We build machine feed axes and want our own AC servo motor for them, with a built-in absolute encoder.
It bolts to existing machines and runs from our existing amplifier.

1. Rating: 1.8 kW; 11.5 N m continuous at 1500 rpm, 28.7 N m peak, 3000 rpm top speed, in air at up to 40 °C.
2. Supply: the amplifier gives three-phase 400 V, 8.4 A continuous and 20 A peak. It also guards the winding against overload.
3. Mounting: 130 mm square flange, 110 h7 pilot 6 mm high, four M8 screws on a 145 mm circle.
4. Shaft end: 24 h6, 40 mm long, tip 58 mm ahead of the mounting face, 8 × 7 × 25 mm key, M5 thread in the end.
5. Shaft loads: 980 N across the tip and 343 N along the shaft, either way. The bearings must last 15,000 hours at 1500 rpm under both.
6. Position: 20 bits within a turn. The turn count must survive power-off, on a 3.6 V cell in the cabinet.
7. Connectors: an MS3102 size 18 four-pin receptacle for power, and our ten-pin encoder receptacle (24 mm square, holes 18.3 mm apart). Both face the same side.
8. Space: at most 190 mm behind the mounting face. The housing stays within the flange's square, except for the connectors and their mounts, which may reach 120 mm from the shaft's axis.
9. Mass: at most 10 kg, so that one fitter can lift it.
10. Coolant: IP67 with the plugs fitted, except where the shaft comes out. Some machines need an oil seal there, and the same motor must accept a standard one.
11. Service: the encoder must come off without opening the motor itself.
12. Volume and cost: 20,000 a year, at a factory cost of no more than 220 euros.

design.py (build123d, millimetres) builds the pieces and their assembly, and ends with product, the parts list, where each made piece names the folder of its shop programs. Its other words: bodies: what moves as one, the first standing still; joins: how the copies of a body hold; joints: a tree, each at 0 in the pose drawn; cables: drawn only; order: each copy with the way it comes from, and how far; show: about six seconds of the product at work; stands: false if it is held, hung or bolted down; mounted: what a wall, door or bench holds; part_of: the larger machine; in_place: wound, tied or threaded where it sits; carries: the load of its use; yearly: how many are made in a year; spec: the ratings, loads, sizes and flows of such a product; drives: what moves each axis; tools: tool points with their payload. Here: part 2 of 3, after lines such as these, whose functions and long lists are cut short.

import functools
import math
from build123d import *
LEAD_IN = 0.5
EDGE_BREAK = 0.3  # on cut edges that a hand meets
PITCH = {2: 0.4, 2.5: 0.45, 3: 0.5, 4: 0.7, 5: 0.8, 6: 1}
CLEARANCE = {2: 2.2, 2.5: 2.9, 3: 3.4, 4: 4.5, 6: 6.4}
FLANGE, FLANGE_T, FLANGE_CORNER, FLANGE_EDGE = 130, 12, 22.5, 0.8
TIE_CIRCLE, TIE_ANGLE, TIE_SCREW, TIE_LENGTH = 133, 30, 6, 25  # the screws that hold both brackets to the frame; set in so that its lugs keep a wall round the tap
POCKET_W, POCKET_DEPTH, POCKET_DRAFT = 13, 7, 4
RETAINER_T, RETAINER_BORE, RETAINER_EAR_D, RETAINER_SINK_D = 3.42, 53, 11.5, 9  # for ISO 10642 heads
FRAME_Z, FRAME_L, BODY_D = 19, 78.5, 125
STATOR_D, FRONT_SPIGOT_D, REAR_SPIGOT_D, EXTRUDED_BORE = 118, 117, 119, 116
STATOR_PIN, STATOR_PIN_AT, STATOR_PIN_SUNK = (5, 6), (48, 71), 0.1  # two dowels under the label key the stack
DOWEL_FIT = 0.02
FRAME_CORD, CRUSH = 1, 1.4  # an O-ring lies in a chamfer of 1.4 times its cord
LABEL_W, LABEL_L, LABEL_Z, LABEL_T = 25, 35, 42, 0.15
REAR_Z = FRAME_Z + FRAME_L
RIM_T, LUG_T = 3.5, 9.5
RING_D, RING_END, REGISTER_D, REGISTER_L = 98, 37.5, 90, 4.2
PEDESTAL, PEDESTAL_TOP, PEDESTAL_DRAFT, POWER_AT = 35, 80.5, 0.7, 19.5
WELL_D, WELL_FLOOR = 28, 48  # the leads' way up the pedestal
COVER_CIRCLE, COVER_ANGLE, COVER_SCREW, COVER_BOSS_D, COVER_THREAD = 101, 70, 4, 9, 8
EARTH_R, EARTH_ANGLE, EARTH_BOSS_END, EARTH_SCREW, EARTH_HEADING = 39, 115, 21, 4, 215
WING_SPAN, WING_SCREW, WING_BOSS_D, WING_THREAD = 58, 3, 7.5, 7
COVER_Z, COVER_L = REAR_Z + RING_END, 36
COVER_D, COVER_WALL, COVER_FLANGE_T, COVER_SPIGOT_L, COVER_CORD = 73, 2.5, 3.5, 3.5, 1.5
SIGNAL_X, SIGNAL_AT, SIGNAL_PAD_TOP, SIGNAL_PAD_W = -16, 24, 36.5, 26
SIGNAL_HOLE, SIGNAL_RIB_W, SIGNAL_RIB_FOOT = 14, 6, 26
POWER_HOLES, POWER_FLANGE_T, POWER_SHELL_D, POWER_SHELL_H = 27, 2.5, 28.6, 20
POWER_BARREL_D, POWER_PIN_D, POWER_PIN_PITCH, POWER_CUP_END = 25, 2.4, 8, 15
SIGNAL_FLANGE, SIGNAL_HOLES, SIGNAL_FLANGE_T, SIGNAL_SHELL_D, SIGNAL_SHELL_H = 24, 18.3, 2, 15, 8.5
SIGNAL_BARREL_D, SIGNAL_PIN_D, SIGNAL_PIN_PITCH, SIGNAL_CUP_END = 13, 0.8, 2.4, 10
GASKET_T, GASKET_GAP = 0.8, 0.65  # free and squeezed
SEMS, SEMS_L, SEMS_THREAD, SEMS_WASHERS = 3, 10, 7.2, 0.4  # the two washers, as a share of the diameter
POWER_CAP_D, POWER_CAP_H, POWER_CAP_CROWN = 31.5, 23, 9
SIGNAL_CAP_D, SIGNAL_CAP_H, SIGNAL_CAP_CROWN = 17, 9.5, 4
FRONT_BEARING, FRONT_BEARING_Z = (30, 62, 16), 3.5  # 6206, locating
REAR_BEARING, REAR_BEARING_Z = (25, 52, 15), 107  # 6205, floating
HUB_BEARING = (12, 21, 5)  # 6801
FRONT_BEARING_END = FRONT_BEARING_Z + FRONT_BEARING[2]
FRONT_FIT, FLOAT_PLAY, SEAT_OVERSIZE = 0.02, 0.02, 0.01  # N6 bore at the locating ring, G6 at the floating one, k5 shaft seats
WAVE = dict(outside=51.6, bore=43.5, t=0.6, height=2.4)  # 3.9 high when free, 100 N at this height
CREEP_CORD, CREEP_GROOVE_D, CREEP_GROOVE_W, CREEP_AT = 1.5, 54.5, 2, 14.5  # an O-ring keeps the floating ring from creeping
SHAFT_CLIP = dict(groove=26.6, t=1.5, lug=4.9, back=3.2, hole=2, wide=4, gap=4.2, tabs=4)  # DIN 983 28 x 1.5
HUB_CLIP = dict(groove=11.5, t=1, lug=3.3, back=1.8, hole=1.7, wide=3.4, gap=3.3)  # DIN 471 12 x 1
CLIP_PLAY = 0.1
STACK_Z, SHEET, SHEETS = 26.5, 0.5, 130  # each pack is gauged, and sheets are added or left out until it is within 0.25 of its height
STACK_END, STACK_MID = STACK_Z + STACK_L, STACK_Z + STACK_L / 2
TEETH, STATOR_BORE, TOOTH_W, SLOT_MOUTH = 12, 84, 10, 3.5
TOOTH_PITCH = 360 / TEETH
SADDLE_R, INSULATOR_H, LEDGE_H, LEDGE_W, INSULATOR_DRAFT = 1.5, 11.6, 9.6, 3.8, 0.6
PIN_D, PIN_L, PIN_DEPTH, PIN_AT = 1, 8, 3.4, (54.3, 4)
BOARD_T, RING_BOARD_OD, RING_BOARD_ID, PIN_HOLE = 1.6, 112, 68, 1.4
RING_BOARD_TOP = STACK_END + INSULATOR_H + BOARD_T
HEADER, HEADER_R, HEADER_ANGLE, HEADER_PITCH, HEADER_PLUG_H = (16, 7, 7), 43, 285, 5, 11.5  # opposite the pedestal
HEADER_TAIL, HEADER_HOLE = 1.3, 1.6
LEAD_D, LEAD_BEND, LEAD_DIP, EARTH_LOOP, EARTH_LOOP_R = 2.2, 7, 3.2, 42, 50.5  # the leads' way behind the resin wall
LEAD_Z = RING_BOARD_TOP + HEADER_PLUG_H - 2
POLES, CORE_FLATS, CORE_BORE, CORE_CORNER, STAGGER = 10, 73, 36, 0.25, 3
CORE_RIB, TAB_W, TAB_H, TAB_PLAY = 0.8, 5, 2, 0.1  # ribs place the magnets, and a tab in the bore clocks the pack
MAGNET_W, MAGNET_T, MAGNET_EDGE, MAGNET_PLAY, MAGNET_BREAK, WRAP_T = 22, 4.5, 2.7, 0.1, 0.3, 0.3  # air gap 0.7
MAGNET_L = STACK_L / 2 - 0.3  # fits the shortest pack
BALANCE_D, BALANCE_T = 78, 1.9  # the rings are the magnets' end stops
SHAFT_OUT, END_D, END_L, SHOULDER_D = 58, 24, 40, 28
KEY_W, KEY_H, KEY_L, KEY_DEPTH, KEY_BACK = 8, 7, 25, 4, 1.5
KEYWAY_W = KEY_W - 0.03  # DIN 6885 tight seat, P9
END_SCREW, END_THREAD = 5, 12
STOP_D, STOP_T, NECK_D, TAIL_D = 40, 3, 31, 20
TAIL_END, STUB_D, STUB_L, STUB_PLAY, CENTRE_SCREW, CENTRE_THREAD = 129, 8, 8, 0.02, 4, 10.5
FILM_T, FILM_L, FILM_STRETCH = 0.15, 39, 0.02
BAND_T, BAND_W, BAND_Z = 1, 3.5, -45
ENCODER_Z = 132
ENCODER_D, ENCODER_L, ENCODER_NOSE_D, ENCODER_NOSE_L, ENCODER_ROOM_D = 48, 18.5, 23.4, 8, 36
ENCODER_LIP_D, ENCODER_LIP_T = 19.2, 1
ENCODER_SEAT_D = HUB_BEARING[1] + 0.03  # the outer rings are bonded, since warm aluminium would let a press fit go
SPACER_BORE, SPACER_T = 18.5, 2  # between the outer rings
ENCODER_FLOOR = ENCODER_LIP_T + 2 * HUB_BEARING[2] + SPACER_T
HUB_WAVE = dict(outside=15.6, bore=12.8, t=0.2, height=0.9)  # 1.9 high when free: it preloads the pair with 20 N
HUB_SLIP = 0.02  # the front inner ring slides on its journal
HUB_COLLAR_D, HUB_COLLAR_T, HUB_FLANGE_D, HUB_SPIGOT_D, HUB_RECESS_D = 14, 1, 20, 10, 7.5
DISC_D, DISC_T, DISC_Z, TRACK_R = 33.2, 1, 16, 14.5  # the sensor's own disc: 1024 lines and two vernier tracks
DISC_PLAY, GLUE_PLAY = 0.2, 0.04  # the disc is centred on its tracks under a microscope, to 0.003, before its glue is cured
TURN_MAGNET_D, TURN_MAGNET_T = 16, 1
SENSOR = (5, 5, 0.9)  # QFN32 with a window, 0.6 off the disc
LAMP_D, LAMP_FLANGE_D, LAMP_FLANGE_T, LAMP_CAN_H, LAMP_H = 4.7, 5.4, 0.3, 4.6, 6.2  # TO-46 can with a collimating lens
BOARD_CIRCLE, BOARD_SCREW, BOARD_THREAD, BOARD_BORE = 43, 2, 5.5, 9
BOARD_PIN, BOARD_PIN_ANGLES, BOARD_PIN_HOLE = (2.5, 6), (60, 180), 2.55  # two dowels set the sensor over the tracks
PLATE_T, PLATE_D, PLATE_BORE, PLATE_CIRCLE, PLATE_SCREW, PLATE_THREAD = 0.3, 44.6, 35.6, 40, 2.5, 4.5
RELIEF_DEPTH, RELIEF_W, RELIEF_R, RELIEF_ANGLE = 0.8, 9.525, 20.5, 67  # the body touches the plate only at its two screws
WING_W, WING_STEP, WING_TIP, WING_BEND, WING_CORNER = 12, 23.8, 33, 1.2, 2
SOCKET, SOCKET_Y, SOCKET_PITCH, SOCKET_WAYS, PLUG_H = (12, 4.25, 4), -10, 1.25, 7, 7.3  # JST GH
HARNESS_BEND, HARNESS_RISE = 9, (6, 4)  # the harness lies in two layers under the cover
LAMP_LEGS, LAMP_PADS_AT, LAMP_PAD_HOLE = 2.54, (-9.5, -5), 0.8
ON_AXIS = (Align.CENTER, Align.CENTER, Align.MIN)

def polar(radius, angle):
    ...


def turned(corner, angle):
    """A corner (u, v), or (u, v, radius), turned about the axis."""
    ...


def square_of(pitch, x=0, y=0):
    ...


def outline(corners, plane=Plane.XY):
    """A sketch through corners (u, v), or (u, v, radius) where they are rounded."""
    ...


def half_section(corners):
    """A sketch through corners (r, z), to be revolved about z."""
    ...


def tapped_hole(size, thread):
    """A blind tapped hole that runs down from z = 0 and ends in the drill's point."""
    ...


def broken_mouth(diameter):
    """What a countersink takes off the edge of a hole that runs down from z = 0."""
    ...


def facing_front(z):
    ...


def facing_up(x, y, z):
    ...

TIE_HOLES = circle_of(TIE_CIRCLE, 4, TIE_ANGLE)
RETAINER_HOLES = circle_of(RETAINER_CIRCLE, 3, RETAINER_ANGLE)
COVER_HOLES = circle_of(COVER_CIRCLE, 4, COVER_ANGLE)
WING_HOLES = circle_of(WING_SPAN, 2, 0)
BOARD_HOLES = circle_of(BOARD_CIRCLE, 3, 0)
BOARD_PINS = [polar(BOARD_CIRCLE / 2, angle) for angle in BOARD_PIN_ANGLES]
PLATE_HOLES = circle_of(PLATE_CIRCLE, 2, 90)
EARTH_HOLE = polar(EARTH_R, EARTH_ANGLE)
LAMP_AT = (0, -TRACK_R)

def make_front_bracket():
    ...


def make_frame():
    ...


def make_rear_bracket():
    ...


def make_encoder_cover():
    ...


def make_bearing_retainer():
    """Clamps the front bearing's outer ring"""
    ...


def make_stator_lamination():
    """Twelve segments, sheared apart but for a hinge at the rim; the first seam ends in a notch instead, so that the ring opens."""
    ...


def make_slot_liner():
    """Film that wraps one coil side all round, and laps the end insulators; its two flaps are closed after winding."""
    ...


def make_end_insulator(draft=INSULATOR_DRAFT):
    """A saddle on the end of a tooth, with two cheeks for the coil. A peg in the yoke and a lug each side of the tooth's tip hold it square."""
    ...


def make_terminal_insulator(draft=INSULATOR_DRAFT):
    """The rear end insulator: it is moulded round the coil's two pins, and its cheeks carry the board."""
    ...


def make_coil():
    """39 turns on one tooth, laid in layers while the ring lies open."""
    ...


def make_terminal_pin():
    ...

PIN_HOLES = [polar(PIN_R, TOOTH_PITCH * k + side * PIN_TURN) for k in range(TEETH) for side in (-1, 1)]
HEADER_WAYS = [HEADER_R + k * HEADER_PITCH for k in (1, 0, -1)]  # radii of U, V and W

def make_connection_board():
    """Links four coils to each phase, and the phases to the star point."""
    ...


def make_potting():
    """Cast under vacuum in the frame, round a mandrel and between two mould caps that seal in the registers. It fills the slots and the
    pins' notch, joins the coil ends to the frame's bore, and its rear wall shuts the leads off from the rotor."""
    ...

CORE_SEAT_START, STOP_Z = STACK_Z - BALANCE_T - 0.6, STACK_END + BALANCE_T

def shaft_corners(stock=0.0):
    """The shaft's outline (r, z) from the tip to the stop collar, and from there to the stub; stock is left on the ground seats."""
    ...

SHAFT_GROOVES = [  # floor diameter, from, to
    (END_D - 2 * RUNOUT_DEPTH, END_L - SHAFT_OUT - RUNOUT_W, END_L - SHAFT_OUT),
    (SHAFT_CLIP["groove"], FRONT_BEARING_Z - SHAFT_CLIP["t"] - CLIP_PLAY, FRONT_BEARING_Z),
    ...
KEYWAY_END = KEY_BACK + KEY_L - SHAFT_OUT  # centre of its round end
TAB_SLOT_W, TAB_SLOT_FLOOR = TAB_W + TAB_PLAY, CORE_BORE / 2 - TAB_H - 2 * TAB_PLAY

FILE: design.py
def make_shaft():
    """The core's seat is knurled, and slotted for the packs' tabs"""
    drive_end, encoder_end = shaft_corners()
    with BuildPart() as shaft:
        revolve(half_section([(0, -SHAFT_OUT), *drive_end, *encoder_end, (0, TAIL_END + STUB_L)]), Axis.Z)
        for floor, start, end in SHAFT_GROOVES:
            revolve(half_section([(floor / 2, start), (STOP_D / 2, start), (STOP_D / 2, end), (floor / 2, end)]), Axis.Z, mode=Mode.SUBTRACT)
        with BuildSketch(facing_up(0, END_D / 2 - KEY_DEPTH, KEYWAY_END - KEY_L)):
            SlotCenterToCenter(2 * KEY_L, KEYWAY_W, rotation=90)
        extrude(amount=KEY_H, mode=Mode.SUBTRACT)
        chamfer([edge for edge in shaft.edges(Select.NEW) if abs(math.hypot((edge @ 0.5).X, (edge @ 0.5).Y) - END_D / 2) < 0.01], EDGE_BREAK)
        with Locations((0, TAB_SLOT_FLOOR, FRONT_BEARING_END)):
            Box(TAB_SLOT_W, STOP_D, STOP_Z + STOP_T - FRONT_BEARING_END, align=(Align.CENTER, Align.MIN, Align.MIN), mode=Mode.SUBTRACT)
        with Locations(facing_front(-SHAFT_OUT)):
            add(tapped_hole(END_SCREW, END_THREAD), mode=Mode.SUBTRACT)
            add(broken_mouth(END_SCREW), mode=Mode.SUBTRACT)
        with Locations((0, 0, TAIL_END + STUB_L)):
            add(tapped_hole(CENTRE_SCREW, CENTRE_THREAD), mode=Mode.SUBTRACT)
    return shaft.part


POLE_ANGLES = [90 + 360 * k / POLES for k in range(POLES)]


def core_corners():
    """One flat for each pole, between two ribs. The poles stand half the stagger off the tab, so that a pack turned over makes the second row."""
    flat, side = CORE_FLATS / 2, MAGNET_W / 2 + MAGNET_PLAY
    seat = [(flat + CORE_RIB, -side), (flat, -side), (flat, side), (flat + CORE_RIB, side)]
    return [turned((u, v, CORE_CORNER), pole + STAGGER / 2) for pole in POLE_ANGLES for u, v in seat]


def core_bore():
    with BuildSketch() as bore:
        Circle(CORE_BORE / 2)
        with Locations((0, CORE_BORE / 2)):
            RectangleRounded(TAB_W, 2 * TAB_H, CORE_CORNER, mode=Mode.SUBTRACT)
    return bore.sketch


def make_rotor_lamination():
    """Comes out of the stator's bore"""
    with BuildPart() as lamination:
        with BuildSketch():
            add(outline(core_corners()))
            add(core_bore(), mode=Mode.SUBTRACT)
        extrude(amount=SHEET)
    return lamination.part


def make_balance_ring():
    """Ends the pack; without the holes that balancing leaves in it"""
    with BuildPart() as ring:
        Cylinder(BALANCE_D / 2, BALANCE_T, align=ON_AXIS)
        Hole(CORE_BORE / 2)
    return ring.part


def magnet_section():
    flat = CORE_FLATS / 2
    with BuildSketch() as sketch:
        with BuildLine():
            Polyline((flat + MAGNET_EDGE, MAGNET_W / 2), (flat, MAGNET_W / 2), (flat, -MAGNET_W / 2), (flat + MAGNET_EDGE, -MAGNET_W / 2))
            ThreePointArc((flat + MAGNET_EDGE, -MAGNET_W / 2), (flat + MAGNET_T, 0), (flat + MAGNET_EDGE, MAGNET_W / 2))
        make_face()
        chamfer(sketch.vertices().group_by(Axis.X)[0], MAGNET_BREAK)
    return sketch.sketch


def make_magnet():
    """Bonded unmagnetised; the finished rotor is magnetised, north and south out by turns"""
    with BuildPart() as magnet:
        extrude(magnet_section(), amount=MAGNET_L, dir=(0, 0, 1))
    return magnet.part


def make_magnet_wrap():
    """Lies on the crowns of one row and spans the gaps"""
    edge = (CORE_FLATS / 2 + MAGNET_EDGE, MAGNET_W / 2)
    reach, turn = math.hypot(*edge), math.degrees(math.atan2(edge[1], edge[0]))
    with BuildPart() as wrap:
        with BuildSketch() as sketch:
            with BuildLine():
                for pole in (360 * k / POLES for k in range(POLES)):
                    ThreePointArc(polar(reach, pole - turn), polar(CORE_FLATS / 2 + MAGNET_T, pole), polar(reach, pole + turn))
                    Line(polar(reach, pole + turn), polar(reach, pole + 360 / POLES - turn))
            row = make_face()
            offset(amount=WRAP_T)
            add(row, mode=Mode.SUBTRACT)
        extrude(amount=MAGNET_L)
    return wrap.part


# ---------------------------------------------------------------- encoder


def make_encoder_body():
    nose, cup, room, seat = ENCODER_NOSE_D / 2, ENCODER_D / 2, ENCODER_ROOM_D / 2, ENCODER_SEAT_D / 2
    with BuildPart() as body:
        revolve(half_section([
            (ENCODER_LIP_D / 2, 0), (nose - LEAD_IN, 0), (nose, LEAD_IN), (nose, ENCODER_NOSE_L), (cup, ENCODER_NOSE_L), (cup, ENCODER_L),
            (room, ENCODER_L), (room, ENCODER_FLOOR), (seat + LEAD_IN, ENCODER_FLOOR), (seat, ENCODER_FLOOR - LEAD_IN),
            (seat, ENCODER_LIP_T), (ENCODER_LIP_D / 2, ENCODER_LIP_T)]), Axis.Z)
        with BuildSketch(Plane.XY.offset(ENCODER_NOSE_L)):  # room for the spring plate to give
            for middle in (0, 180):
                SlotArc(Edge.make_circle(RELIEF_R, start_angle=-RELIEF_ANGLE, end_angle=RELIEF_ANGLE).rotate(Axis.Z, middle), RELIEF_W)
        extrude(amount=RELIEF_DEPTH, mode=Mode.SUBTRACT)
        with Locations(*[Location((x, y, ENCODER_NOSE_L), (180, 0, 0)) for x, y in PLATE_HOLES]):
            add(tapped_hole(PLATE_SCREW, PLATE_THREAD), mode=Mode.SUBTRACT)
        with Locations(LAMP_AT):
            Hole(LAMP_D / 2 + 0.05)
        with Locations(*[(x, y, ENCODER_L) for x, y in BOARD_PINS]):
            Hole((BOARD_PIN[0] - DOWEL_FIT) / 2, BOARD_PIN[1] - BOARD_T + 1)
        with Locations(*[(x, y, ENCODER_L) for x, y in BOARD_HOLES]):
            add(tapped_hole(BOARD_SCREW, BOARD_THREAD), mode=Mode.SUBTRACT)
    return body.part


HUB_START, HUB_END = TAIL_END - ENCODER_Z, DISC_Z + DISC_T + TURN_MAGNET_T
HUB_SEAT_END, HUB_SCREW_SEAT = HUB_START + STUB_L + 1, ENCODER_FLOOR + HUB_COLLAR_T
HUB_CLIP_Z = ENCODER_LIP_T - HUB_WAVE["height"] - HUB_CLIP["t"]
HUB_GROOVE = (HUB_CLIP["groove"], HUB_CLIP_Z, HUB_CLIP_Z + HUB_CLIP["t"] + CLIP_PLAY)
SPACER_Z = ENCODER_LIP_T + HUB_BEARING[2]


def hub_corners():
    """The hub's outside (r, z): from its front end to the flange, and from there to its rear end."""
    slip, tight, spigot, c = (HUB_BEARING[0] - HUB_SLIP) / 2, (HUB_BEARING[0] + SEAT_OVERSIZE) / 2, HUB_SPIGOT_D / 2, 0.3
    return ([(slip - c, HUB_START), (slip, HUB_START + c), (slip, SPACER_Z + c), (tight, SPACER_Z + SPACER_T - c), (tight, ENCODER_FLOOR),
             (HUB_COLLAR_D / 2, ENCODER_FLOOR), (HUB_COLLAR_D / 2, HUB_SCREW_SEAT), (HUB_FLANGE_D / 2, HUB_SCREW_SEAT)],
            [(HUB_FLANGE_D / 2, DISC_Z), (spigot, DISC_Z), (spigot, HUB_END - c), (spigot - c, HUB_END)])


def make_encoder_hub():
    front, rear = hub_corners()
    floor, start, end = HUB_GROOVE
    through = CLEARANCE[CENTRE_SCREW] / 2
    with BuildPart() as hub:
        revolve(half_section([
            *front, *rear, (HUB_RECESS_D / 2, HUB_END), (HUB_RECESS_D / 2, HUB_SCREW_SEAT), (through, HUB_SCREW_SEAT), (through, HUB_SEAT_END),
            (STUB_D / 2, HUB_SEAT_END), (STUB_D / 2, HUB_START + LEAD_IN), (STUB_D / 2 + LEAD_IN, HUB_START)]), Axis.Z)
        revolve(half_section([(floor / 2, start), (HUB_COLLAR_D / 2, start), (HUB_COLLAR_D / 2, end), (floor / 2, end)]), Axis.Z, mode=Mode.SUBTRACT)
    return hub.part


def make_bearing_spacer():
    """Holds the outer rings apart, so that the spring sets the pair back to back."""
    return plain_ring(HUB_BEARING[1] - GLUE_PLAY, SPACER_BORE, SPACER_T)


WING_DROP = ENCODER_Z + ENCODER_NOSE_L - PLATE_T - COVER_Z


def make_spring_plate():
    """A gimbal ring, held by the body on y and by its wings on x: 300 N m a radian against turning, 5 N a mm either way along the shaft."""
    t, inner, outer = PLATE_T, WING_BEND, WING_BEND + PLATE_T
    wing = [(0, 0), (WING_STEP - t, 0, inner), (WING_STEP - t, -WING_DROP, outer), (WING_TIP, -WING_DROP),
            (WING_TIP, t - WING_DROP), (WING_STEP, t - WING_DROP, inner), (WING_STEP, t, outer), (0, t)]
    with BuildPart() as plate:
        Cylinder(PLATE_D / 2, t, align=ON_AXIS)
        for way in (1, -1):
            extrude(half_section([(way * x, *rest) for x, *rest in wing]), amount=WING_W / 2, both=True)
        fillet([edge for edge in plate.edges().filter_by(Axis.Z) if abs(edge.center().X) > WING_TIP - 0.01], WING_CORNER)
        Hole(PLATE_BORE / 2)
        for holes, diameter in ((PLATE_HOLES, CLEARANCE[PLATE_SCREW]), (WING_HOLES, CLEARANCE[WING_SCREW])):
            with Locations(*holes):
                Hole(diameter / 2)
    return plate.part


LAMP_HOLES = [(LAMP_PADS_AT[0] + side * LAMP_LEGS / 2, LAMP_PADS_AT[1]) for side in (-1, 1)]


def make_encoder_board():
    with BuildPart() as board:
        with BuildSketch():
            Circle(ENCODER_D / 2)
            Circle(BOARD_BORE / 2, mode=Mode.SUBTRACT)
            for holes, diameter in ((BOARD_HOLES, CLEARANCE[BOARD_SCREW]), (BOARD_PINS, BOARD_PIN_HOLE), (LAMP_HOLES, LAMP_PAD_HOLE)):
                with Locations(*holes):
                    Circle(diameter / 2, mode=Mode.SUBTRACT)
        extrude(amount=BOARD_T)
    return board.part


def plain_ring(outside, bore, height):
    with BuildPart() as ring:
        Cylinder(outside / 2, height, align=ON_AXIS)
        Hole(bore / 2)
    return ring.part


def make_code_disc():
    return plain_ring(DISC_D, HUB_SPIGOT_D + DISC_PLAY, DISC_T)


def make_turn_magnet():
    return plain_ring(TURN_MAGNET_D, HUB_SPIGOT_D + GLUE_PLAY, TURN_MAGNET_T)


def make_optical_sensor():
    """A phased array: its photodiodes are their own grating."""
    with BuildPart() as sensor:
        Box(*SENSOR, align=ON_AXIS)
    return sensor.part


def make_lamp():
    """It stands on its flange, with the lens toward the disc."""
    flange, can = LAMP_FLANGE_D / 2, LAMP_D / 2
    with BuildPart() as lamp:
        revolve(half_section([(0, -LAMP_FLANGE_T), (flange, -LAMP_FLANGE_T), (flange, 0), (can, 0), (can, LAMP_CAN_H), (0, LAMP_CAN_H)]), Axis.Z)
        with Locations((0, 0, LAMP_H)):
            Sphere(can - 0.25, align=(Align.CENTER, Align.CENTER, Align.MAX))
        with Locations((-LAMP_LEGS / 2, 0, 0), (LAMP_LEGS / 2, 0, 0)):
            Cylinder(0.225, 5, align=(Align.CENTER, Align.CENTER, Align.MAX))
    return lamp.part


# ---------------------------------------------------------------- plugs


def plug_nose(socket, grip=0.0):
    """The section of the plug for a socket of that size, keyed by a rib on one side."""
    with BuildSketch() as sketch:
        Rectangle(socket[0] - 2.4 + grip, socket[1] - 1.6 + grip)
        with Locations((socket[0] / 4, -socket[1] / 2 + 0.8)):
            Rectangle(1, 0.8)
    return sketch.sketch


def board_socket(size):
    with BuildPart() as socket:
        Box(*size, align=ON_AXIS)
        extrude(Pos(0, 0, 1) * plug_nose(size), amount=size[2], mode=Mode.SUBTRACT)
    return socket.part


def board_plug(socket, height):
    with BuildPart() as plug:
        extrude(Pos(0, 0, 1) * plug_nose(socket, grip=0.04), amount=socket[2] - 1)
        with Locations((0, 0, socket[2])):
            Box(socket[0] - 1, socket[1] - 0.5, height - socket[2], align=ON_AXIS)
    return plug.part


def make_power_socket():
    with BuildPart() as socket:
        add(board_socket(HEADER))
        with Locations(*[(radius - HEADER_R, 0, -BOARD_T) for radius in HEADER_WAYS]):
            Cylinder(HEADER_TAIL / 2, BOARD_T, align=ON_AXIS)
    return socket.part


# ---------------------------------------------------------------- receptacles and shipping items

POWER_PINS = square_of(POWER_PIN_PITCH)
SIGNAL_PINS = [(((count - 1) / 2 - k) * SIGNAL_PIN_PITCH, row * SIGNAL_PIN_PITCH) for row, count in ((-1, 3), (0, 4), (1, 3)) for k in range(count)]


def receptacle_flange(side, holes):
    with BuildSketch() as sketch:
        RectangleRounded(side, side, 2.5)
        with Locations(*square_of(holes)):
            Circle(SEMS / 2 + 0.1, mode=Mode.SUBTRACT)
    return sketch.sketch


def receptacle_shell(side, holes, flange_t, shell_d, shell_h, barrel_d, barrel_l):
    with BuildPart() as shell:
        extrude(receptacle_flange(side, holes), amount=flange_t)
        revolve(half_section([(0, -barrel_l), (barrel_d / 2, -barrel_l), (barrel_d / 2, 0), (shell_d / 2, 0), (shell_d / 2, shell_h - 0.8), (shell_d / 2 - 0.8, shell_h), (0, shell_h)]), Axis.Z)
        Hole(barrel_d / 2 - 1.2)
        with Locations((0, barrel_d / 2 - 1.2, flange_t + 2)):  # polarising key
            Box(1.5, 1.6, shell_h - flange_t - 3, align=ON_AXIS)
    return shell.part


def receptacle_insert(pins, pin_d, flange_t, shell_h, barrel_d, barrel_l, cup_end):
    with BuildPart() as insert:
        with Locations((0, 0, -barrel_l)):
            Cylinder(barrel_d / 2 - 1.18, barrel_l + flange_t + 2, align=ON_AXIS)
        with Locations(*[(x, y, -cup_end) for x, y in pins]):
            Cylinder(pin_d / 2, cup_end + shell_h - 3, align=ON_AXIS)
            Cylinder(0.75 * pin_d, cup_end - barrel_l, align=ON_AXIS)  # solder cups
    return insert.part


def make_power_receptacle():
    return receptacle_shell(PEDESTAL - 0.4, POWER_HOLES, POWER_FLANGE_T, POWER_SHELL_D, POWER_SHELL_H, POWER_BARREL_D, POWER_CUP_END - 6)


def make_power_insert():
    return receptacle_insert(POWER_PINS, POWER_PIN_D, POWER_FLANGE_T, POWER_SHELL_H, POWER_BARREL_D, POWER_CUP_END - 6, POWER_CUP_END)


def make_signal_receptacle():
    return receptacle_shell(SIGNAL_FLANGE, SIGNAL_HOLES, SIGNAL_FLANGE_T, SIGNAL_SHELL_D, SIGNAL_SHELL_H, SIGNAL_BARREL_D, SIGNAL_CUP_END - 3)


def make_signal_insert():
    return receptacle_insert(SIGNAL_PINS, SIGNAL_PIN_D, SIGNAL_FLANGE_T, SIGNAL_SHELL_H, SIGNAL_BARREL_D, SIGNAL_CUP_END - 3, SIGNAL_CUP_END)


def gasket(side, holes, bore):
    with BuildPart() as flat:
        extrude(receptacle_flange(side, holes), amount=GASKET_T / 2, both=True)
        Hole(bore / 2)
    return flat.part


def make_power_gasket():
    return gasket(PEDESTAL - 0.4, POWER_HOLES, WELL_D)


def make_signal_gasket():
    return gasket(SIGNAL_FLANGE, SIGNAL_HOLES, SIGNAL_HOLE)


def vinyl_cap(outside, height, crown, shell_d):
    """A dipped cap with the drip left on its top; it grips the receptacle's thread."""
    r, bore, wall, drip = outside / 2, shell_d / 2 - 0.03, (outside - shell_d) / 2, outside / 14
    with BuildPart() as cap:
        revolve(half_section([
            (bore, 0), (r, 0, wall / 3), (r, height - 0.2 * crown, 0.8 * crown), (drip, height, drip), (drip / 3, height + drip / 2), (0, height + drip / 2),
            (0, height - wall), (bore, height - wall - 0.2 * crown, 0.8 * crown - wall)]), Axis.Z)
    return cap.part


def make_power_cap():
    return vinyl_cap(POWER_CAP_D, POWER_CAP_H, POWER_CAP_CROWN, POWER_SHELL_D)


def make_signal_cap():
    return vinyl_cap(SIGNAL_CAP_D, SIGNAL_CAP_H, SIGNAL_CAP_CROWN, SIGNAL_SHELL_D)


def make_label():
    with BuildPart() as label:
        with BuildSketch(facing_up(0, BODY_D / 2 - 3, LABEL_L / 2)):
            RectangleRounded(LABEL_W, LABEL_L, 1)
        extrude(amount=4)
        revolve(half_section([(BODY_D / 2, -1), (BODY_D / 2 + LABEL_T, -1), (BODY_D / 2 + LABEL_T, LABEL_L + 1), (BODY_D / 2, LABEL_L + 1)]), Axis.Z, mode=Mode.INTERSECT)
    return label.part


def round_shaft_and_key(grow):
    """The line that a taut film takes round the shaft end and its key."""
    r, corner = END_D / 2, (KEY_W / 2, END_D / 2 - KEY_DEPTH + KEY_H)
    x, y = polar(r, math.degrees(math.atan2(corner[1], corner[0]) - math.acos(r / math.hypot(*corner))))
    with BuildSketch() as sketch:
        with BuildLine():
            Polyline((x, y), corner, (-corner[0], corner[1]), (-x, y))
            ThreePointArc((-x, y), (0, -r), (x, y))
        make_face()
        offset(amount=grow)
    return sketch.sketch


def make_shaft_film():
    with BuildPart() as film:
        extrude(Pos(0, 0, -FILM_T) * round_shaft_and_key(FILM_T), amount=FILM_L + FILM_T)
        extrude(round_shaft_and_key(-FILM_STRETCH), amount=FILM_L, mode=Mode.SUBTRACT)
    return film.part


def make_rubber_band():
    with BuildPart() as band:
        extrude(round_shaft_and_key(FILM_T + BAND_T), amount=BAND_W)
        extrude(round_shaft_and_key(FILM_T), amount=BAND_W, mode=Mode.SUBTRACT)
    return band.part


# ---------------------------------------------------------------- standard parts


def inner_ring(bore, outside, width):
    r, land, c, ball = bore / 2, bore / 2 + 0.16 * (outside - bore), width / 20, 0.145 * (outside - bore)
    with BuildPart() as ring:
        revolve(half_section([(r + c, 0), (land, 0), (land, width), (r + c, width), (r, width - c), (r, c)]), Axis.Z)
        with Locations((0, 0, width / 2)):
            Torus((bore + outside) / 4, ball + 0.03, mode=Mode.SUBTRACT)  # raceway
    return ring.part

def outer_ring(bore, outside, width):
    """With the path of its balls, and its two shields, which lie a little below the faces."""
    r, land, gap, c = outside / 2, outside / 2 - 0.16 * (outside - bore), bore / 2 + 0.16 * (outside - bore) + 0.3, width / 20
    with BuildPart() as ring:
        revolve(half_section([
            (gap, c), (land, c), (land, 0), (r - c, 0), (r, c), (r, width - c), (r - c, width), (land, width), (land, width - c), (gap, width - c)]), Axis.Z)
        with Locations((0, 0, width / 2)):
            Torus((bore + outside) / 4, 0.145 * (outside - bore))
    return ring.part


def circlip(groove, t, lug, back, hole, wide, gap, tabs=0):
    """Tabs, as long as the lugs, reach over a bearing's rounded edge."""
    inner, across = groove / 2, (gap + wide) / 2
    with BuildPart() as clip:
        with BuildSketch() as flat:
            with Locations((0, 0.2 * back)):
                Circle(inner + 0.8 * back)
            with Locations((-across, -0.6 * inner), (across, -0.6 * inner)):
                Rectangle(wide, inner + lug, align=(Align.CENTER, Align.MAX))
            for k in range(1, tabs + 1):
                with PolarLocations(inner, 1, 360 * k / (tabs + 1) - 90):
                    Rectangle(2 * lug, wide, align=(Align.MIN, Align.CENTER))
            Circle(inner + lug, mode=Mode.INTERSECT)
            Circle(inner, mode=Mode.SUBTRACT)
            Rectangle(gap, inner + 2 * lug, align=(Align.CENTER, Align.MAX), mode=Mode.SUBTRACT)
            fillet(flat.vertices(), 0.15 * back)
            down = math.sqrt((inner + lug - hole) ** 2 - across**2)
            with Locations((-across, -down), (across, -down)):
                Circle(hole / 2, mode=Mode.SUBTRACT)
        extrude(amount=t)
    return clip.part


def wave_washer(outside, bore, t, height):
    wave = (height - t) / 2
    rims = [Edge.make_spline([(*polar(d / 2, a), wave + wave * math.cos(math.radians(3 * a))) for a in range(0, 360, 10)], periodic=True) for d in (bore, outside)]
    with BuildPart() as washer:
        extrude(Face.make_surface_from_curves(*rims), amount=t, dir=(0, 0, 1))
    return washer.part


def dowel(diameter, length):
    """ISO 2338"""
    with BuildPart() as pin:
        Cylinder(diameter / 2, length, align=ON_AXIS)
        chamfer(pin.edges().filter_by(GeomType.CIRCLE), diameter / 10)
    return pin.part


def make_key():
    with BuildPart() as key:
        Box(KEY_L, KEY_W, KEY_H, align=ON_AXIS)
        chamfer(key.edges(), 0.3)
    return key.part


def o_ring(bore, cord):
    with BuildPart() as ring:
        Torus((bore + cord) / 2, cord / 2)
    return ring.part


def shank(size, length):
    return [(0, -length), (0.38 * size, -length), (size / 2, 0.12 * size - length), (size / 2, 0)]


def cap_screw(size, length):
    """ISO 4762"""
    head, key = {2: (3.8, 1.5), 2.5: (4.5, 2), 3: (5.5, 2.5), 4: (7, 3), 6: (10, 5)}[size]
    with BuildPart() as screw:
        revolve(half_section([*shank(size, length), (head / 2, 0), (head / 2, 0.9 * size), (0.45 * head, size), (0, size)]), Axis.Z)
        with BuildSketch(Plane.XY.offset(size)):
            RegularPolygon(key / 2, 6, major_radius=False)
        extrude(amount=-0.55 * size, mode=Mode.SUBTRACT)
    return screw.part


def countersunk_screw(length):
    """ISO 10642 M4"""
    with BuildPart() as screw:
        revolve(half_section([*shank(4, length)[:-1], (2, -2.48), (4.48, 0), (0, 0)]), Axis.Z)
        with BuildSketch():
            RegularPolygon(1.25, 6, major_radius=False)
        extrude(amount=-1.5, mode=Mode.SUBTRACT)
    return screw.part


def sems_screw(size):
    """A cross-recessed pan head with a captive plain washer and spring washer."""
    washers, top, k = SEMS_WASHERS * size, 1.1 * size, size / 3
    head = [(3.05 * k, 0), (3.05 * k, 0.5 * k), (2.6 * k, 0.5 * k), (2.6 * k, washers), (2.75 * k, washers), (2.75 * k, top, 1.3 * k), (0, top)]
    with BuildPart() as screw:
        revolve(half_section([*shank(size, SEMS_L - washers), *head]), Axis.Z)
        with BuildSketch(Plane.XY.offset(top)):
            Rectangle(3.2 * k, 0.8 * k)
            Rectangle(0.8 * k, 3.2 * k)
        extrude(amount=-1.4 * k, mode=Mode.SUBTRACT)
    return screw.part


PALM_W, PALM_T, PALM_HOLE, TUBE_D, TUBE_BORE, TUBE_L, TUBE_END = 8, 1.6, 4.3, 4.2, 2.6, 7, 14


def make_earth_terminal():
    """A copper tube, pressed flat and pierced at one end."""
    with BuildPart() as terminal:
        with BuildSketch():
            Circle(PALM_W / 2)
            Rectangle(PALM_W / 2, PALM_W, align=(Align.MIN, Align.CENTER))
            Circle(PALM_HOLE / 2, mode=Mode.SUBTRACT)
        extrude(amount=PALM_T)
        for x, width, height, corner in ((PALM_W / 2, PALM_W, PALM_T, 0.3), (TUBE_END - TUBE_L, TUBE_D, TUBE_D, TUBE_D / 2 - 0.02)):
            with BuildSketch(Plane.YZ.offset(x)):
                RectangleRounded(width, height, corner, align=(Align.CENTER, Align.MIN))
        loft()
        with BuildSketch(Plane.YZ.offset(TUBE_END - TUBE_L)):
            with Locations((0, TUBE_D / 2)):
                Circle(TUBE_D / 2)
                Circle(TUBE_BORE / 2, mode=Mode.SUBTRACT)
        extrude(amount=TUBE_L)
    return terminal.part


# ---------------------------------------------------------------- places

MOTOR = Location(Plane((0, 0, FLANGE / 2), x_dir=(-1, 0, 0), z_dir=(0, 1, 0)))
FLIP = Rot(180, 0, 0)


def at(z, xy=(0, 0), turn=0):
    return MOTOR * Pos(*xy, z) * Rot(0, 0, turn)


ENCODER = at(ENCODER_Z)
BOARD_TOP = ENCODER_L + BOARD_T
POWER = at(REAR_Z) * Location(facing_up(0, PEDESTAL_TOP + GASKET_GAP, POWER_AT))
SIGNAL = at(COVER_Z) * Location(facing_up(SIGNAL_X, SIGNAL_PAD_TOP + GASKET_GAP, SIGNAL_AT))
EARTH = at(REAR_Z + EARTH_BOSS_END, EARTH_HOLE, EARTH_HEADING) * FLIP
TOOTH_ANGLES = [TOOTH_PITCH * k for k in range(TEETH)]
POWER_PLUG = at(RING_BOARD_TOP, polar(HEADER_R, HEADER_ANGLE), HEADER_ANGLE)
SHEET_PLACES = [at(STACK_Z + k * SHEET) for k in range(SHEETS)]
TURNED_OVER = Pos(0, 0, SHEET) * Rot(0, 180, 0)
ROWS = [(STACK_Z, STAGGER / 2), (STACK_END - MAGNET_L, -STAGGER / 2)]  # where each row of magnets starts, and how it is turned
MAGNET_PLACES = [(z, pole + turn) for z, turn in ROWS for pole in POLE_ANGLES]

if __name__ == "__main__":
    stator_lamination, rotor_lamination = make_stator_lamination(), make_rotor_lamination()
    liner, coil, pin = make_slot_liner(), make_coil(), make_terminal_pin()
    insulator, terminal_insulator = make_end_insulator(), make_terminal_insulator()
    magnet, wrap, balance_ring = make_magnet(), make_magnet_wrap(), make_balance_ring()
    hub_inner, hub_outer = inner_ring(*HUB_BEARING), outer_ring(*HUB_BEARING)
    tie_screw, receptacle_screw, retainer_screw = cap_screw(TIE_SCREW, TIE_LENGTH), sems_screw(SEMS), countersunk_screw(12)
    cover_screw, wing_screw = cap_screw(COVER_SCREW, 10), cap_screw(WING_SCREW, 6)
    plate_screw, board_screw = cap_screw(PLATE_SCREW, 4), cap_screw(BOARD_SCREW, 6)
    stator_pin, board_pin = dowel(*STATOR_PIN), dowel(*BOARD_PIN)
    hub_bearing_places = [ENCODER * Pos(0, 0, z) for z in (ENCODER_LIP_T, SPACER_Z + SPACER_T)]
    core_places = SHEET_PLACES[:SHEETS // 2] + [place * TURNED_OVER for place in SHEET_PLACES[SHEETS // 2:]]
    assembly = Compound(children=[
        at(0) * make_front_bracket(),  # Front bracket-1
        at(FRAME_Z) * make_frame(),  # Frame-1
        at(REAR_Z) * make_rear_bracket(),  # Rear bracket-1
        at(COVER_Z) * make_encoder_cover(),  # Encoder cover-1
        at(LABEL_Z) * make_label(),  # Rating label-1
        *[at(POCKET_DEPTH, hole) * FLIP * tie_screw for hole in TIE_HOLES],  # Bracket screw
        *[at(REAR_Z + LUG_T, hole) * tie_screw for hole in TIE_HOLES],  # Bracket screw
        *[at(COVER_Z + COVER_FLANGE_T, hole) * cover_screw for hole in COVER_HOLES],  # Cover screw
        at(FRAME_Z + 0.41 * FRAME_CORD) * o_ring(FRONT_SPIGOT_D, FRAME_CORD),  # Front O-ring-1
        at(REAR_Z - 0.41 * FRAME_CORD) * o_ring(REAR_SPIGOT_D, FRAME_CORD),  # Rear O-ring-1
        at(COVER_Z - 0.41 * COVER_CORD) * o_ring(REGISTER_D, COVER_CORD),  # Cover O-ring-1
        at(FRONT_BEARING_Z) * outer_ring(*FRONT_BEARING),  # Front bearing outer ring-1
        at(FRONT_BEARING_Z) * inner_ring(*FRONT_BEARING),  # Front bearing inner ring-1
        at(FRONT_BEARING_END) * make_bearing_retainer(),  # Bearing retainer-1
        *[at(FRONT_BEARING_END + RETAINER_T, hole) * retainer_screw for hole in RETAINER_HOLES],  # Retainer screw
        at(REAR_BEARING_Z) * outer_ring(*REAR_BEARING),  # Rear bearing outer ring-1
        at(REAR_BEARING_Z) * inner_ring(*REAR_BEARING),  # Rear bearing inner ring-1
        at(REAR_BEARING_Z + REAR_BEARING[2]) * wave_washer(**WAVE),  # Wave washer-1
        at(REAR_Z + CREEP_AT) * o_ring(REAR_BEARING[1], CREEP_CORD),  # Bearing O-ring-1
        *[place * stator_lamination for place in SHEET_PLACES],  # Stator lamination
        *[at(0) * Location(facing_up(0, BODY_D / 2 - STATOR_PIN_SUNK - STATOR_PIN[1], z)) * stator_pin for z in STATOR_PIN_AT],  # Stator pin
        *[at(STACK_MID, turn=a) * Rot(side, 0, 0) * liner for a in TOOTH_ANGLES for side in (0, 180)],  # Slot liner
        *[at(STACK_Z, turn=a) * FLIP * insulator for a in TOOTH_ANGLES],  # End insulator
        *[at(STACK_END, turn=a) * terminal_insulator for a in TOOTH_ANGLES],  # Terminal insulator
        *[at(STACK_MID, turn=a) * coil for a in TOOTH_ANGLES],  # Coil
        *[at(STACK_END + LEDGE_H - PIN_DEPTH, hole) * pin for hole in PIN_HOLES],  # Terminal pin
        at(STACK_END + INSULATOR_H) * make_connection_board(),  # Connection board-1
        POWER_PLUG * make_power_socket(),  # Power socket-1
        POWER_PLUG * board_plug(HEADER, HEADER_PLUG_H),  # Power plug-1
        at(0) * make_potting(),  # Potting-1
        at(0) * make_shaft(),  # Shaft-1
        at(0) * Location(facing_up(0, END_D / 2 - KEY_DEPTH, KEYWAY_END - KEY_L / 2)) * Rot(0, 0, 90) * make_key(),  # Key-1
        at(FRONT_BEARING_Z - SHAFT_CLIP["t"]) * circlip(**SHAFT_CLIP),  # Shaft circlip-1
        *[place * rotor_lamination for place in core_places],  # Rotor lamination
        *[at(z) * balance_ring for z in (STACK_Z - BALANCE_T, STACK_END)],  # Balance ring
        *[at(z, turn=turn) * magnet for z, turn in MAGNET_PLACES],  # Magnet
        *[at(z, turn=POLE_ANGLES[0] + turn) * wrap for z, turn in ROWS],  # Magnet wrap
        POWER * make_power_receptacle(),  # Power receptacle-1
        POWER * make_power_insert(),  # Power receptacle insert-1
        POWER * Pos(0, 0, -GASKET_GAP / 2) * make_power_gasket(),  # Power gasket-1
        POWER * Pos(0, 0, POWER_FLANGE_T) * make_power_cap(),  # Power cap-1
        *[POWER * Pos(*hole, POWER_FLANGE_T) * receptacle_screw for hole in square_of(POWER_HOLES)],  # Receptacle screw
        SIGNAL * make_signal_receptacle(),  # Encoder receptacle-1
        SIGNAL * make_signal_insert(),  # Encoder receptacle insert-1
        SIGNAL * Pos(0, 0, -GASKET_GAP / 2) * make_signal_gasket(),  # Encoder gasket-1
        SIGNAL * Pos(0, 0, SIGNAL_FLANGE_T) * make_signal_cap(),  # Encoder cap-1
        *[SIGNAL * Pos(*hole, SIGNAL_FLANGE_T) * receptacle_screw for hole in square_of(SIGNAL_HOLES)],  # Receptacle screw
        EARTH * make_earth_terminal(),  # Earth terminal-1
        EARTH * Pos(0, 0, PALM_T) * sems_screw(EARTH_SCREW),  # Earth screw-1
        ENCODER * make_encoder_body(),  # Encoder body-1
        ENCODER * make_encoder_hub(),  # Encoder hub-1
        *[place * hub_outer for place in hub_bearing_places],  # Hub bearing outer ring
        *[place * hub_inner for place in hub_bearing_places],  # Hub bearing inner ring
        ENCODER * Pos(0, 0, SPACER_Z) * make_bearing_spacer(),  # Bearing spacer-1
        ENCODER * Pos(0, 0, ENCODER_LIP_T - HUB_WAVE["height"]) * wave_washer(**HUB_WAVE),  # Hub wave washer-1
        ENCODER * Pos(0, 0, HUB_CLIP_Z) * circlip(**HUB_CLIP),  # Hub circlip-1
        ENCODER * Pos(0, 0, HUB_SCREW_SEAT) * cap_screw(CENTRE_SCREW, 16),  # Centre screw-1
        ENCODER * Pos(0, 0, DISC_Z) * make_code_disc(),  # Code disc-1
        ENCODER * Pos(0, 0, DISC_Z + DISC_T) * make_turn_magnet(),  # Turn-counting magnet-1
        ENCODER * Pos(*LAMP_AT, ENCODER_NOSE_L) * make_lamp(),  # Encoder LED-1
        ENCODER * Pos(0, 0, ENCODER_NOSE_L - PLATE_T) * make_spring_plate(),  # Spring plate-1
        *[ENCODER * Pos(*hole, ENCODER_NOSE_L - PLATE_T) * FLIP * plate_screw for hole in PLATE_HOLES],  # Plate screw
        *[at(COVER_Z + PLATE_T, hole) * wing_screw for hole in WING_HOLES],  # Wing screw
        ENCODER * Pos(0, 0, ENCODER_L) * make_encoder_board(),  # Encoder board-1
        *[ENCODER * Pos(*hole, BOARD_TOP) * board_screw for hole in BOARD_HOLES],  # Board screw
        *[ENCODER * Pos(*hole, BOARD_TOP - BOARD_PIN[1]) * board_pin for hole in BOARD_PINS],  # Board pin
        ENCODER * Pos(*LAMP_AT, ENCODER_L - SENSOR[2]) * make_optical_sensor(),  # Optical sensor-1
        ENCODER * Pos(0, SOCKET_Y, BOARD_TOP) * board_socket(SOCKET),  # Harness socket-1
        ENCODER * Pos(0, SOCKET_Y, BOARD_TOP) * board_plug(SOCKET, PLUG_H),  # Harness plug-1
        at(-SHAFT_OUT) * make_shaft_film(),  # Shaft film-1
        at(BAND_Z) * make_rubber_band(),  # Rubber band-1
    ])


# ---------------------------------------------------------------- product

FRONT, REAR, UP = [0, -1, 0], [0, 1, 0], [0, 0, 1]


def copies(name, last, first=1):
    return [f"{name}-{k}" for k in range(first, last + 1)]


def point(place, *xyz):
    return [round(v, 2) for v in (place * Pos(*xyz)).position]


def heading(place, *xyz):
    return [round(v, 3) for v in (place * Pos(*xyz)).position - place.position]


def put(names, way=None, travel=20):
    names = [names] if isinstance(names, str) else names
    return {"put": names, "from": way, "travel": travel} if way else {"put": names}


def stacked(sheets):
    return [put(sheets[0]), *[put(sheet, REAR, 5) for sheet in sheets[1:]]]


def wire(d, colour, *stations):
    """Stations are (place, point, direction), all on the housing."""
    return {"d": d, "finish": f"{colour} plastic", "through": [["housing", point(place, *xyz), heading(place, *way)] for place, xyz, way in stations]}


def bought(name, finish, material=None, grams=None, **more):
    return {"bought": name, "finish": finish, **({"material": material} if material else {}), **({"grams": grams} if grams else {}), **more}


def sems(size, grams):
    tip = SEMS_WASHERS * size - SEMS_L
    return bought(f"sems pan-head screw M{size} x {SEMS_L} with captive spring and plain washers", "nickel", "steel", grams,
                  threads=[{"male": True, "d": size, "pitch": PITCH[size], "from": [0, 0, 0], "to": [0, 0, round(tip, 1)]}])


RISE, CLOCKWISE, ANTICLOCKWISE, OUTWARD = (0, 0, 1), (0, -1, 0), (0, 1, 0), (1, 0, 0)


def round_axis(radius, angle, z, way):
    return at(z, turn=angle), (radius, 0, 0), way


def into_cup(receptacle, cup, cup_end):
    return [(receptacle, (*cup, -cup_end - back), RISE) for back in (3, 0)]


def phase_lead(colour, radius, z, cup):
    """From the plug half way round the closed room behind the resin wall, so that the bracket can be held off to plug it in, and up the pedestal."""
    leave = math.degrees(math.acos((cup[0] + LEAD_BEND) / (radius + LEAD_BEND)))
    start = (at(LEAD_Z, turn=HEADER_ANGLE), (radius, HEADER[1] / 2 - 0.25, 0), ANTICLOCKWISE)
    return wire(LEAD_D, colour, start, *[round_axis(radius, angle, z, ANTICLOCKWISE) for angle in (-40, 0, 40, leave)],
                (at(z), (cup[0], polar(radius + LEAD_BEND, leave)[1], 0), (0, 1, 0)), *into_cup(POWER, cup, POWER_CUP_END))


def earth_lead(cup):
    """From the ring terminal, through a loop of its own, and up the pedestal."""
    z, turn, outer = REAR_Z + POWER_AT - cup[1], EARTH_ANGLE + EARTH_LOOP, EARTH_R + 2 * LEAD_BEND
    leave = math.degrees(math.acos((cup[0] - LEAD_BEND) / (EARTH_LOOP_R + LEAD_BEND)))
    return wire(LEAD_D, "green", *[(EARTH, (x, 0, TUBE_D / 2), OUTWARD) for x in (TUBE_END - TUBE_L + 1, TUBE_END + 2)],
                round_axis(EARTH_R, turn, z, ANTICLOCKWISE), (at(z, turn=turn), (EARTH_R + LEAD_BEND, LEAD_BEND, 0), OUTWARD),
                round_axis(outer, turn, z, CLOCKWISE), round_axis(EARTH_LOOP_R, leave, z, CLOCKWISE),
                (at(z), (cup[0], polar(EARTH_LOOP_R + LEAD_BEND, leave)[1], 0), (0, 1, 0)), *into_cup(POWER, cup, POWER_CUP_END))


def harness_wire(colour, way, pin):
    """From one way of the plug, through a loop that lets the cover be lifted off and unplugged, to its solder cup."""
    x, top, r = (way - (SOCKET_WAYS - 1) / 2) * SOCKET_PITCH, BOARD_TOP + PLUG_H, HARNESS_BEND
    z, low = top + HARNESS_RISE[way % 2], SOCKET_Y - HARNESS_RISE[0]
    loop = [((x, low), (0, -1)), ((r, low - r + x), (1, 0)), ((2 * r - x, low), (0, 1)), ((r, low + 1.5 * r - x), (-1, 0)),
            ((SIGNAL_X + r, low + 1.5 * r - x), (-1, 0)), ((SIGNAL_X - x, low + 2.5 * r), (0, 1))]
    return wire(0.9, colour, (ENCODER, (x, SOCKET_Y, top), RISE), *[(ENCODER, (*xy, z), (*ahead, 0)) for xy, ahead in loop],
                *into_cup(SIGNAL, SIGNAL_PINS[pin - 1], SIGNAL_CUP_END))


def lamp_wire(colour, leg, pad):
    """From a leg of the LED round the encoder's rim to its pad."""
    outside, (x, y) = -ENCODER_D / 2 - 2.5, pad
    return wire(0.7, colour, (ENCODER, (leg, -TRACK_R, 3), (0, 0, -1)), (ENCODER, (leg, (outside - TRACK_R) / 2, -0.5), (0, -1, 0)), (ENCODER, (leg, outside, 6), (0, 0, 1)),
                (ENCODER, (x + 3, outside, BOARD_TOP), (-0.2, 0, 1)), (ENCODER, (x + 1, (outside + y) / 2, BOARD_TOP + 5), (-0.2, 1, 0)), (ENCODER, (x, y, BOARD_TOP), (0, 0, -1)))


STATOR_SHEETS, ROTOR_SHEETS = copies("Stator lamination", SHEETS), copies("Rotor lamination", SHEETS)
ROTOR_PACKS = {"front pack": ROTOR_SHEETS[:SHEETS // 2], "rear pack": ROTOR_SHEETS[SHEETS // 2:]}
INSULATORS = ("End insulator", "Terminal insulator")
BLACK, BRIGHT = "#161618 paint", "bright steel"
POWER_UNIT = "box receptacle MS3102 18-10P, 4 pins, 500 V 23 A, solder cups"
SIGNAL_UNIT = "box receptacle CM10-R10P, 10 pins, 200 V 3 A, solder cups"
FRONT_UNIT = "deep-groove ball bearing 6206-2Z C3, 30 x 62 x 16, 20.3 kN"

product = {
    "name": "AC servo motor, 1.8 kW, 130 mm flange",
    "yearly": 20000,
    "pieces": {
        "Front bracket": {"folder": "front_bracket", "material": "aluminium A380", "finish": BLACK},  # painted first; its mounting face, pilot and seats are then turned bright
        "Frame": {"folder": "frame", "material": "aluminium 6063-T6", "finish": BLACK},
        "Rear bracket": {"folder": "rear_bracket", "material": "aluminium A380", "finish": BLACK},
        "Encoder cover": {"folder": "encoder_cover", "material": "aluminium A380", "finish": BLACK},
        "Bearing retainer": {"folder": "bearing_retainer", "material": "structural steel S355", "finish": "zinc steel"},
        "Stator lamination": {"folder": "stator_lamination", "material": "electrical steel M400-50A", "finish": "steel"},
        "Slot liner": {"folder": "slot_liner", "material": "PET", "finish": "white plastic"},  # class F: the film is faced with aramid paper on both sides
        "End insulator": {"folder": "end_insulator", "material": "PPS-GF40", "finish": "#e4d9b8 plastic"},
        "Terminal insulator": {"folder": "terminal_insulator", "material": "PPS-GF40", "finish": "#e4d9b8 plastic"},
        "Connection board": {"folder": "connection_board", "material": "FR4", "finish": "green plastic"},
        "Shaft": {"folder": "shaft", "material": "steel C45", "finish": BRIGHT},
        "Rotor lamination": {"folder": "rotor_lamination", "material": "electrical steel M400-50A", "finish": "steel"},
        "Balance ring": {"folder": "balance_ring", "material": "stainless steel 304", "finish": "stainless steel"},
        "Encoder body": {"folder": "encoder_body", "material": "aluminium 6061-T6", "finish": "aluminium"},
        "Encoder hub": {"folder": "encoder_hub", "material": "stainless steel 303", "finish": "stainless steel"},
        "Bearing spacer": {"folder": "bearing_spacer", "material": "stainless steel 304", "finish": "stainless steel"},
        "Spring plate": {"folder": "spring_plate", "material": "stainless spring steel 301", "finish": "stainless steel"},
        "Encoder board": {"folder": "encoder_board", "material": "FR4", "finish": "green plastic"},
        "Coil": bought("enamelled copper winding wire 1.12 mm, grade 2, class 200, 39 turns", "copper", "copper", 63),
        "Potting": bought("two-part epoxy casting resin, mineral filled, class F", "#7a4a22 plastic", "epoxy", 120),
        "Terminal pin": bought("tinned terminal pin 1 x 8", "tin", "brass"),
        "Magnet": bought("NdFeB N40UH loaf magnet 22 x 4.5 x 32.2", "nickel", "neodymium", 20.7),
        "Magnet wrap": bought("aramid banding tape in epoxy, 0.3 thick", "#d8c47a plastic", "aramid", 4),
        "Front bearing outer ring": bought(FRONT_UNIT, BRIGHT, "bearing steel", 135),
        "Front bearing inner ring": bought(FRONT_UNIT, BRIGHT, "bearing steel", 65),
        "Rear bearing outer ring": bought("BEARING 6205", BRIGHT, "bearing steel", 87),
        "Rear bearing inner ring": bought("BEARING 6205", BRIGHT, "bearing steel", 41),
        "Hub bearing outer ring": bought("BEARING 6801", BRIGHT),
        "Hub bearing inner ring": bought("BEARING 6801", BRIGHT),
        "Wave washer": bought("wave spring washer for bearing 6205, 51.6 x 43.5 x 0.6, free height 3.9, 100 N", BRIGHT, "spring steel", 2.85, flexible=True),
        "Hub wave washer": bought("wave spring washer 15.6 x 12.8 x 0.2, free height 1.9, 20 N", BRIGHT, "spring steel", 0.1, flexible=True),
        "Shaft circlip": bought("shaft circlip with tabs DIN 983 28 x 1.5, groove 26.6 x 1.6", "blackened spring steel", "spring steel", 3.3),
        "Hub circlip": bought("shaft circlip DIN 471 12 x 1, groove 11.5 x 1.1", "blackened spring steel", "spring steel", 0.5),
        "Key": bought("square-ended parallel key DIN6885 B 8 x 7 x 25, steel C45", BRIGHT, "steel C45", 11),
        "Front O-ring": bought("ORING 117x1", "black rubber", "rubber NBR"),
        "Rear O-ring": bought("ORING 119x1", "black rubber", "rubber NBR"),
        "Bearing O-ring": bought("ORING 52x1.5", "black rubber", "rubber FKM"),
        "Cover O-ring": bought("ORING 90x1.5", "black rubber", "rubber NBR"),
        "Stator pin": bought("ISO2338 5x6", BRIGHT),
        "Board pin": bought("ISO2338 2.5x6", BRIGHT),
        "Bracket screw": bought("ISO4762 M6x25 with locking patch", "blackened steel"),
        "Cover screw": bought("ISO4762 M4x10 with locking patch", "blackened steel"),
        "Retainer screw": bought("ISO10642 M4x12 with locking patch", "zinc steel"),
        "Earth screw": sems(EARTH_SCREW, 2),
        "Centre screw": bought("ISO4762 M4x16 with locking patch", "blackened steel"),
        "Wing screw": bought("ISO4762 M3x6 with locking patch", "zinc steel"),
        "Plate screw": bought("ISO4762 M2.5x4 with locking patch", "zinc steel"),
        "Board screw": bought("ISO4762 M2x6 with locking patch", "zinc steel"),
        "Receptacle screw": sems(SEMS, 1),
        "Power receptacle": bought(POWER_UNIT, BLACK, "aluminium", 22),
        "Power receptacle insert": bought(POWER_UNIT, "dark grey plastic", "phenolic", 14),
        "Encoder receptacle": bought(SIGNAL_UNIT, BLACK, "zinc", 12),
        "Encoder receptacle insert": bought(SIGNAL_UNIT, "dark grey plastic", "PBT", 3),
        "Power gasket": bought("receptacle gasket, shell size 18, 0.8 thick", "black rubber", "rubber NBR"),
        "Encoder gasket": bought("receptacle gasket, shell size 10, 0.8 thick", "black rubber", "rubber NBR"),
        "Power cap": bought("vinyl dust cap 28.5 x 23", "#101012 plastic", "soft PVC", 4),
        "Encoder cap": bought("vinyl dust cap 15 x 9.5", "#101012 plastic", "soft PVC", 1),
        "Earth terminal": bought("bare ring terminal 2.5 mm2, M4", "tin", "copper, tinned", 1.2),
        "Power socket": bought("keyed wire-to-board header, 3 ways at 5 mm, 600 V 20 A, 150 C", "black plastic", "PPS", 1.2),
        "Power plug": bought("keyed latching plug with side entry, 3 ways at 5 mm, 600 V 20 A, 150 C", "#efe8d4 plastic", "PPS", 1.8),
        "Code disc": bought("chrome-on-glass vernier code disc for iC-PN3324, 1024 lines, 33.2 x 10.2 x 1", "clear", "glass", 2),
        "Optical sensor": bought("phased-array optical encoder sensor iC-PN3324, 5 V, QFN32 5 x 5", "black plastic", "epoxy", 0.1),
        "Encoder LED": bought("infrared LED 850 nm, 50 mA, TO-46 can with collimating lens", "nickel", "steel", 0.3),
        "Turn-counting magnet": bought("ring magnet 16 x 10 x 1, magnetised across, neodymium N35SH", "nickel", "neodymium", 0.9),
        "Harness socket": bought("JST GH header BM07B-GHS, 7 ways, 50 V 1 A", "#efe8d4 plastic", "PA6", 0.3),
        "Harness plug": bought("JST GH plug GHR-07V, 7 ways, 50 V 1 A", "white plastic", "PBT", 0.2),
        "Rating label": bought("self-adhesive polyester label 25 x 35", "white plastic", "PET", 0.2),
        "Shaft film": bought("rust-preventive polythene film", "clear", "LDPE", 0.5, flexible=True),
        "Rubber band": bought("rubber band 3.5 x 1", "#d9913f rubber", "rubber NR", 0.3),
    },
    "bodies": {
        "housing": ["Front bracket-1"],
        "rotor": ["Shaft-1", "Key-1", "Shaft circlip-1", *ROTOR_SHEETS, *copies("Balance ring", 2), *copies("Magnet", 2 * POLES), *copies("Magnet wrap", 2),
                  "Front bearing inner ring-1", "Rear bearing inner ring-1", "Encoder hub-1", *copies("Hub bearing inner ring", 2), "Hub circlip-1",
                  "Hub wave washer-1", "Centre screw-1", "Code disc-1", "Turn-counting magnet-1", "Shaft film-1", "Rubber band-1"],
    },
    "joins": [
        *[[a, b, "glue"] for sheets in (STATOR_SHEETS, *ROTOR_PACKS.values()) for a, b in zip(sheets, sheets[1:])],  # bonding varnish on the strip
        *[[copy, "Frame-1", "press"] for copy in STATOR_SHEETS + copies("Stator pin", 2)],  # the pins clock the stack, and lock it should the frame overheat
        *[[sheet, "Shaft-1", "press"] for sheet in ROTOR_SHEETS + copies("Balance ring", 2)],
        *[[f"Magnet-{k + 1}", ROTOR_SHEETS[SHEETS // 4 + k // POLES * SHEETS // 2], "glue"] for k in range(2 * POLES)],  # each is bonded to all the sheets under it
        *[[f"Magnet wrap-{k // POLES + 1}", f"Magnet-{k + 1}", "glue"] for k in range(2 * POLES)],
        *[["Potting-1", copy, "glue"] for name in ("Coil", *INSULATORS) for copy in copies(name, TEETH)],
        *[["Potting-1", copy, "glue"] for copy in (STATOR_SHEETS[0], STATOR_SHEETS[-1], "Connection board-1", "Frame-1")],
        *[[f"Coil-{k + 1}", f"{name}-{k + 1}", "tie"] for name in INSULATORS for k in range(TEETH)],
        *[[f"Terminal insulator-{k // 2 + 1}", f"Terminal pin-{k + 1}", "overmould"] for k in range(2 * TEETH)],
        *[[f"Terminal pin-{k + 1}", other, "solder"] for k in range(2 * TEETH) for other in (f"Coil-{k // 2 + 1}", "Connection board-1")],
        *[[copy, "Shaft-1", "press"] for copy in ("Front bearing inner ring-1", "Rear bearing inner ring-1")],
        ["Front bearing outer ring-1", "Front bracket-1", "press"],
        *[[ring, "Encoder body-1", "glue"] for ring in copies("Hub bearing outer ring", 2)],
        ["Hub bearing inner ring-2", "Encoder hub-1", "press"],
        *[[pin, "Encoder body-1", "press"] for pin in copies("Board pin", 2)],
        ["Shaft circlip-1", "Shaft-1", "snap"], ["Hub circlip-1", "Encoder hub-1", "snap"],
        ["Code disc-1", "Encoder hub-1", "glue"], ["Turn-counting magnet-1", "Encoder hub-1", "glue"], ["Encoder LED-1", "Encoder body-1", "glue"],
        ["Optical sensor-1", "Encoder board-1", "solder"], ["Harness socket-1", "Encoder board-1", "solder"], ["Power socket-1", "Connection board-1", "solder"],
        *[[f"{name} plug-1", f"{name} socket-1", "press"] for name in ("Harness", "Power")],
        *[[f"{name} {part}-1", f"{name} receptacle-1", "press"] for name in ("Power", "Encoder") for part in ("receptacle insert", "cap")],
        ["Rating label-1", "Frame-1", "glue"],
        ["Shaft film-1", "Shaft-1", "press"],  # it is only wrapped round, and the band holds it
        *[["Rubber band-1", other, "tie"] for other in ("Shaft film-1", "Key-1")],  # for shipping; in use the keyway's tight flanks keep the key
    ],
    "joints": [{"name": "shaft", "type": "hinge", "on": "housing", "moves": "rotor", "at": point(MOTOR, 0, 0, 0), "axis": FRONT}],
    "drives": [{"joint": "shaft", "by": [STATOR_SHEETS[SHEETS // 2], "Magnet-1"], "rated": 11.5, "peak": 28.7, "speed": 18000, "brake": False}],
    "tools": [{"on": "Shaft-1", "at": point(MOTOR, 0, 0, -SHAFT_OUT), "payload_kg": 100}],
    # Supply rails, all from the amplifier in its cabinet, which also holds the stop circuit and the winding's overload protection:
    #   400 V three-phase, 8.4 A rated, 20 A peak: power pins A, B, C, leads U, V, W of 1.5 mm2, power plug, connection board, four coils a phase, star point
    #   protective earth: power pin D, green lead of 1.5 mm2, ring terminal on the rear bracket
    #   5 V, 0.15 A: encoder pins 4 and 9, harness, encoder board: sensor, LED, interpolator and 3.3 V regulator
    #   3.6 V backup cell, 30 uA: encoder pins 6 and 5, harness, the board's turn counter
    #   position data: the board's RS-485 driver, harness, encoder pins 1 and 2; pin 10 is the frame
    "cables": [
        *[phase_lead(colour, radius, z, POWER_PINS[cup]) for radius, (colour, z, cup) in zip(
            HEADER_WAYS, [("red", LEAD_Z - LEAD_DIP, 0), ("white", LEAD_Z, 3), ("blue", LEAD_Z, 2)])],
        earth_lead(POWER_PINS[1]),
        *[harness_wire(colour, way, pin) for way, (colour, pin) in enumerate(
            [("red", 4), ("black", 9), ("light blue", 1), ("white", 2), ("orange", 6), ("yellow", 5), ("green", 10)])],
        lamp_wire("black", -LAMP_LEGS / 2, LAMP_HOLES[0]),
        lamp_wire("red", LAMP_LEGS / 2, LAMP_HOLES[1]),
    ],
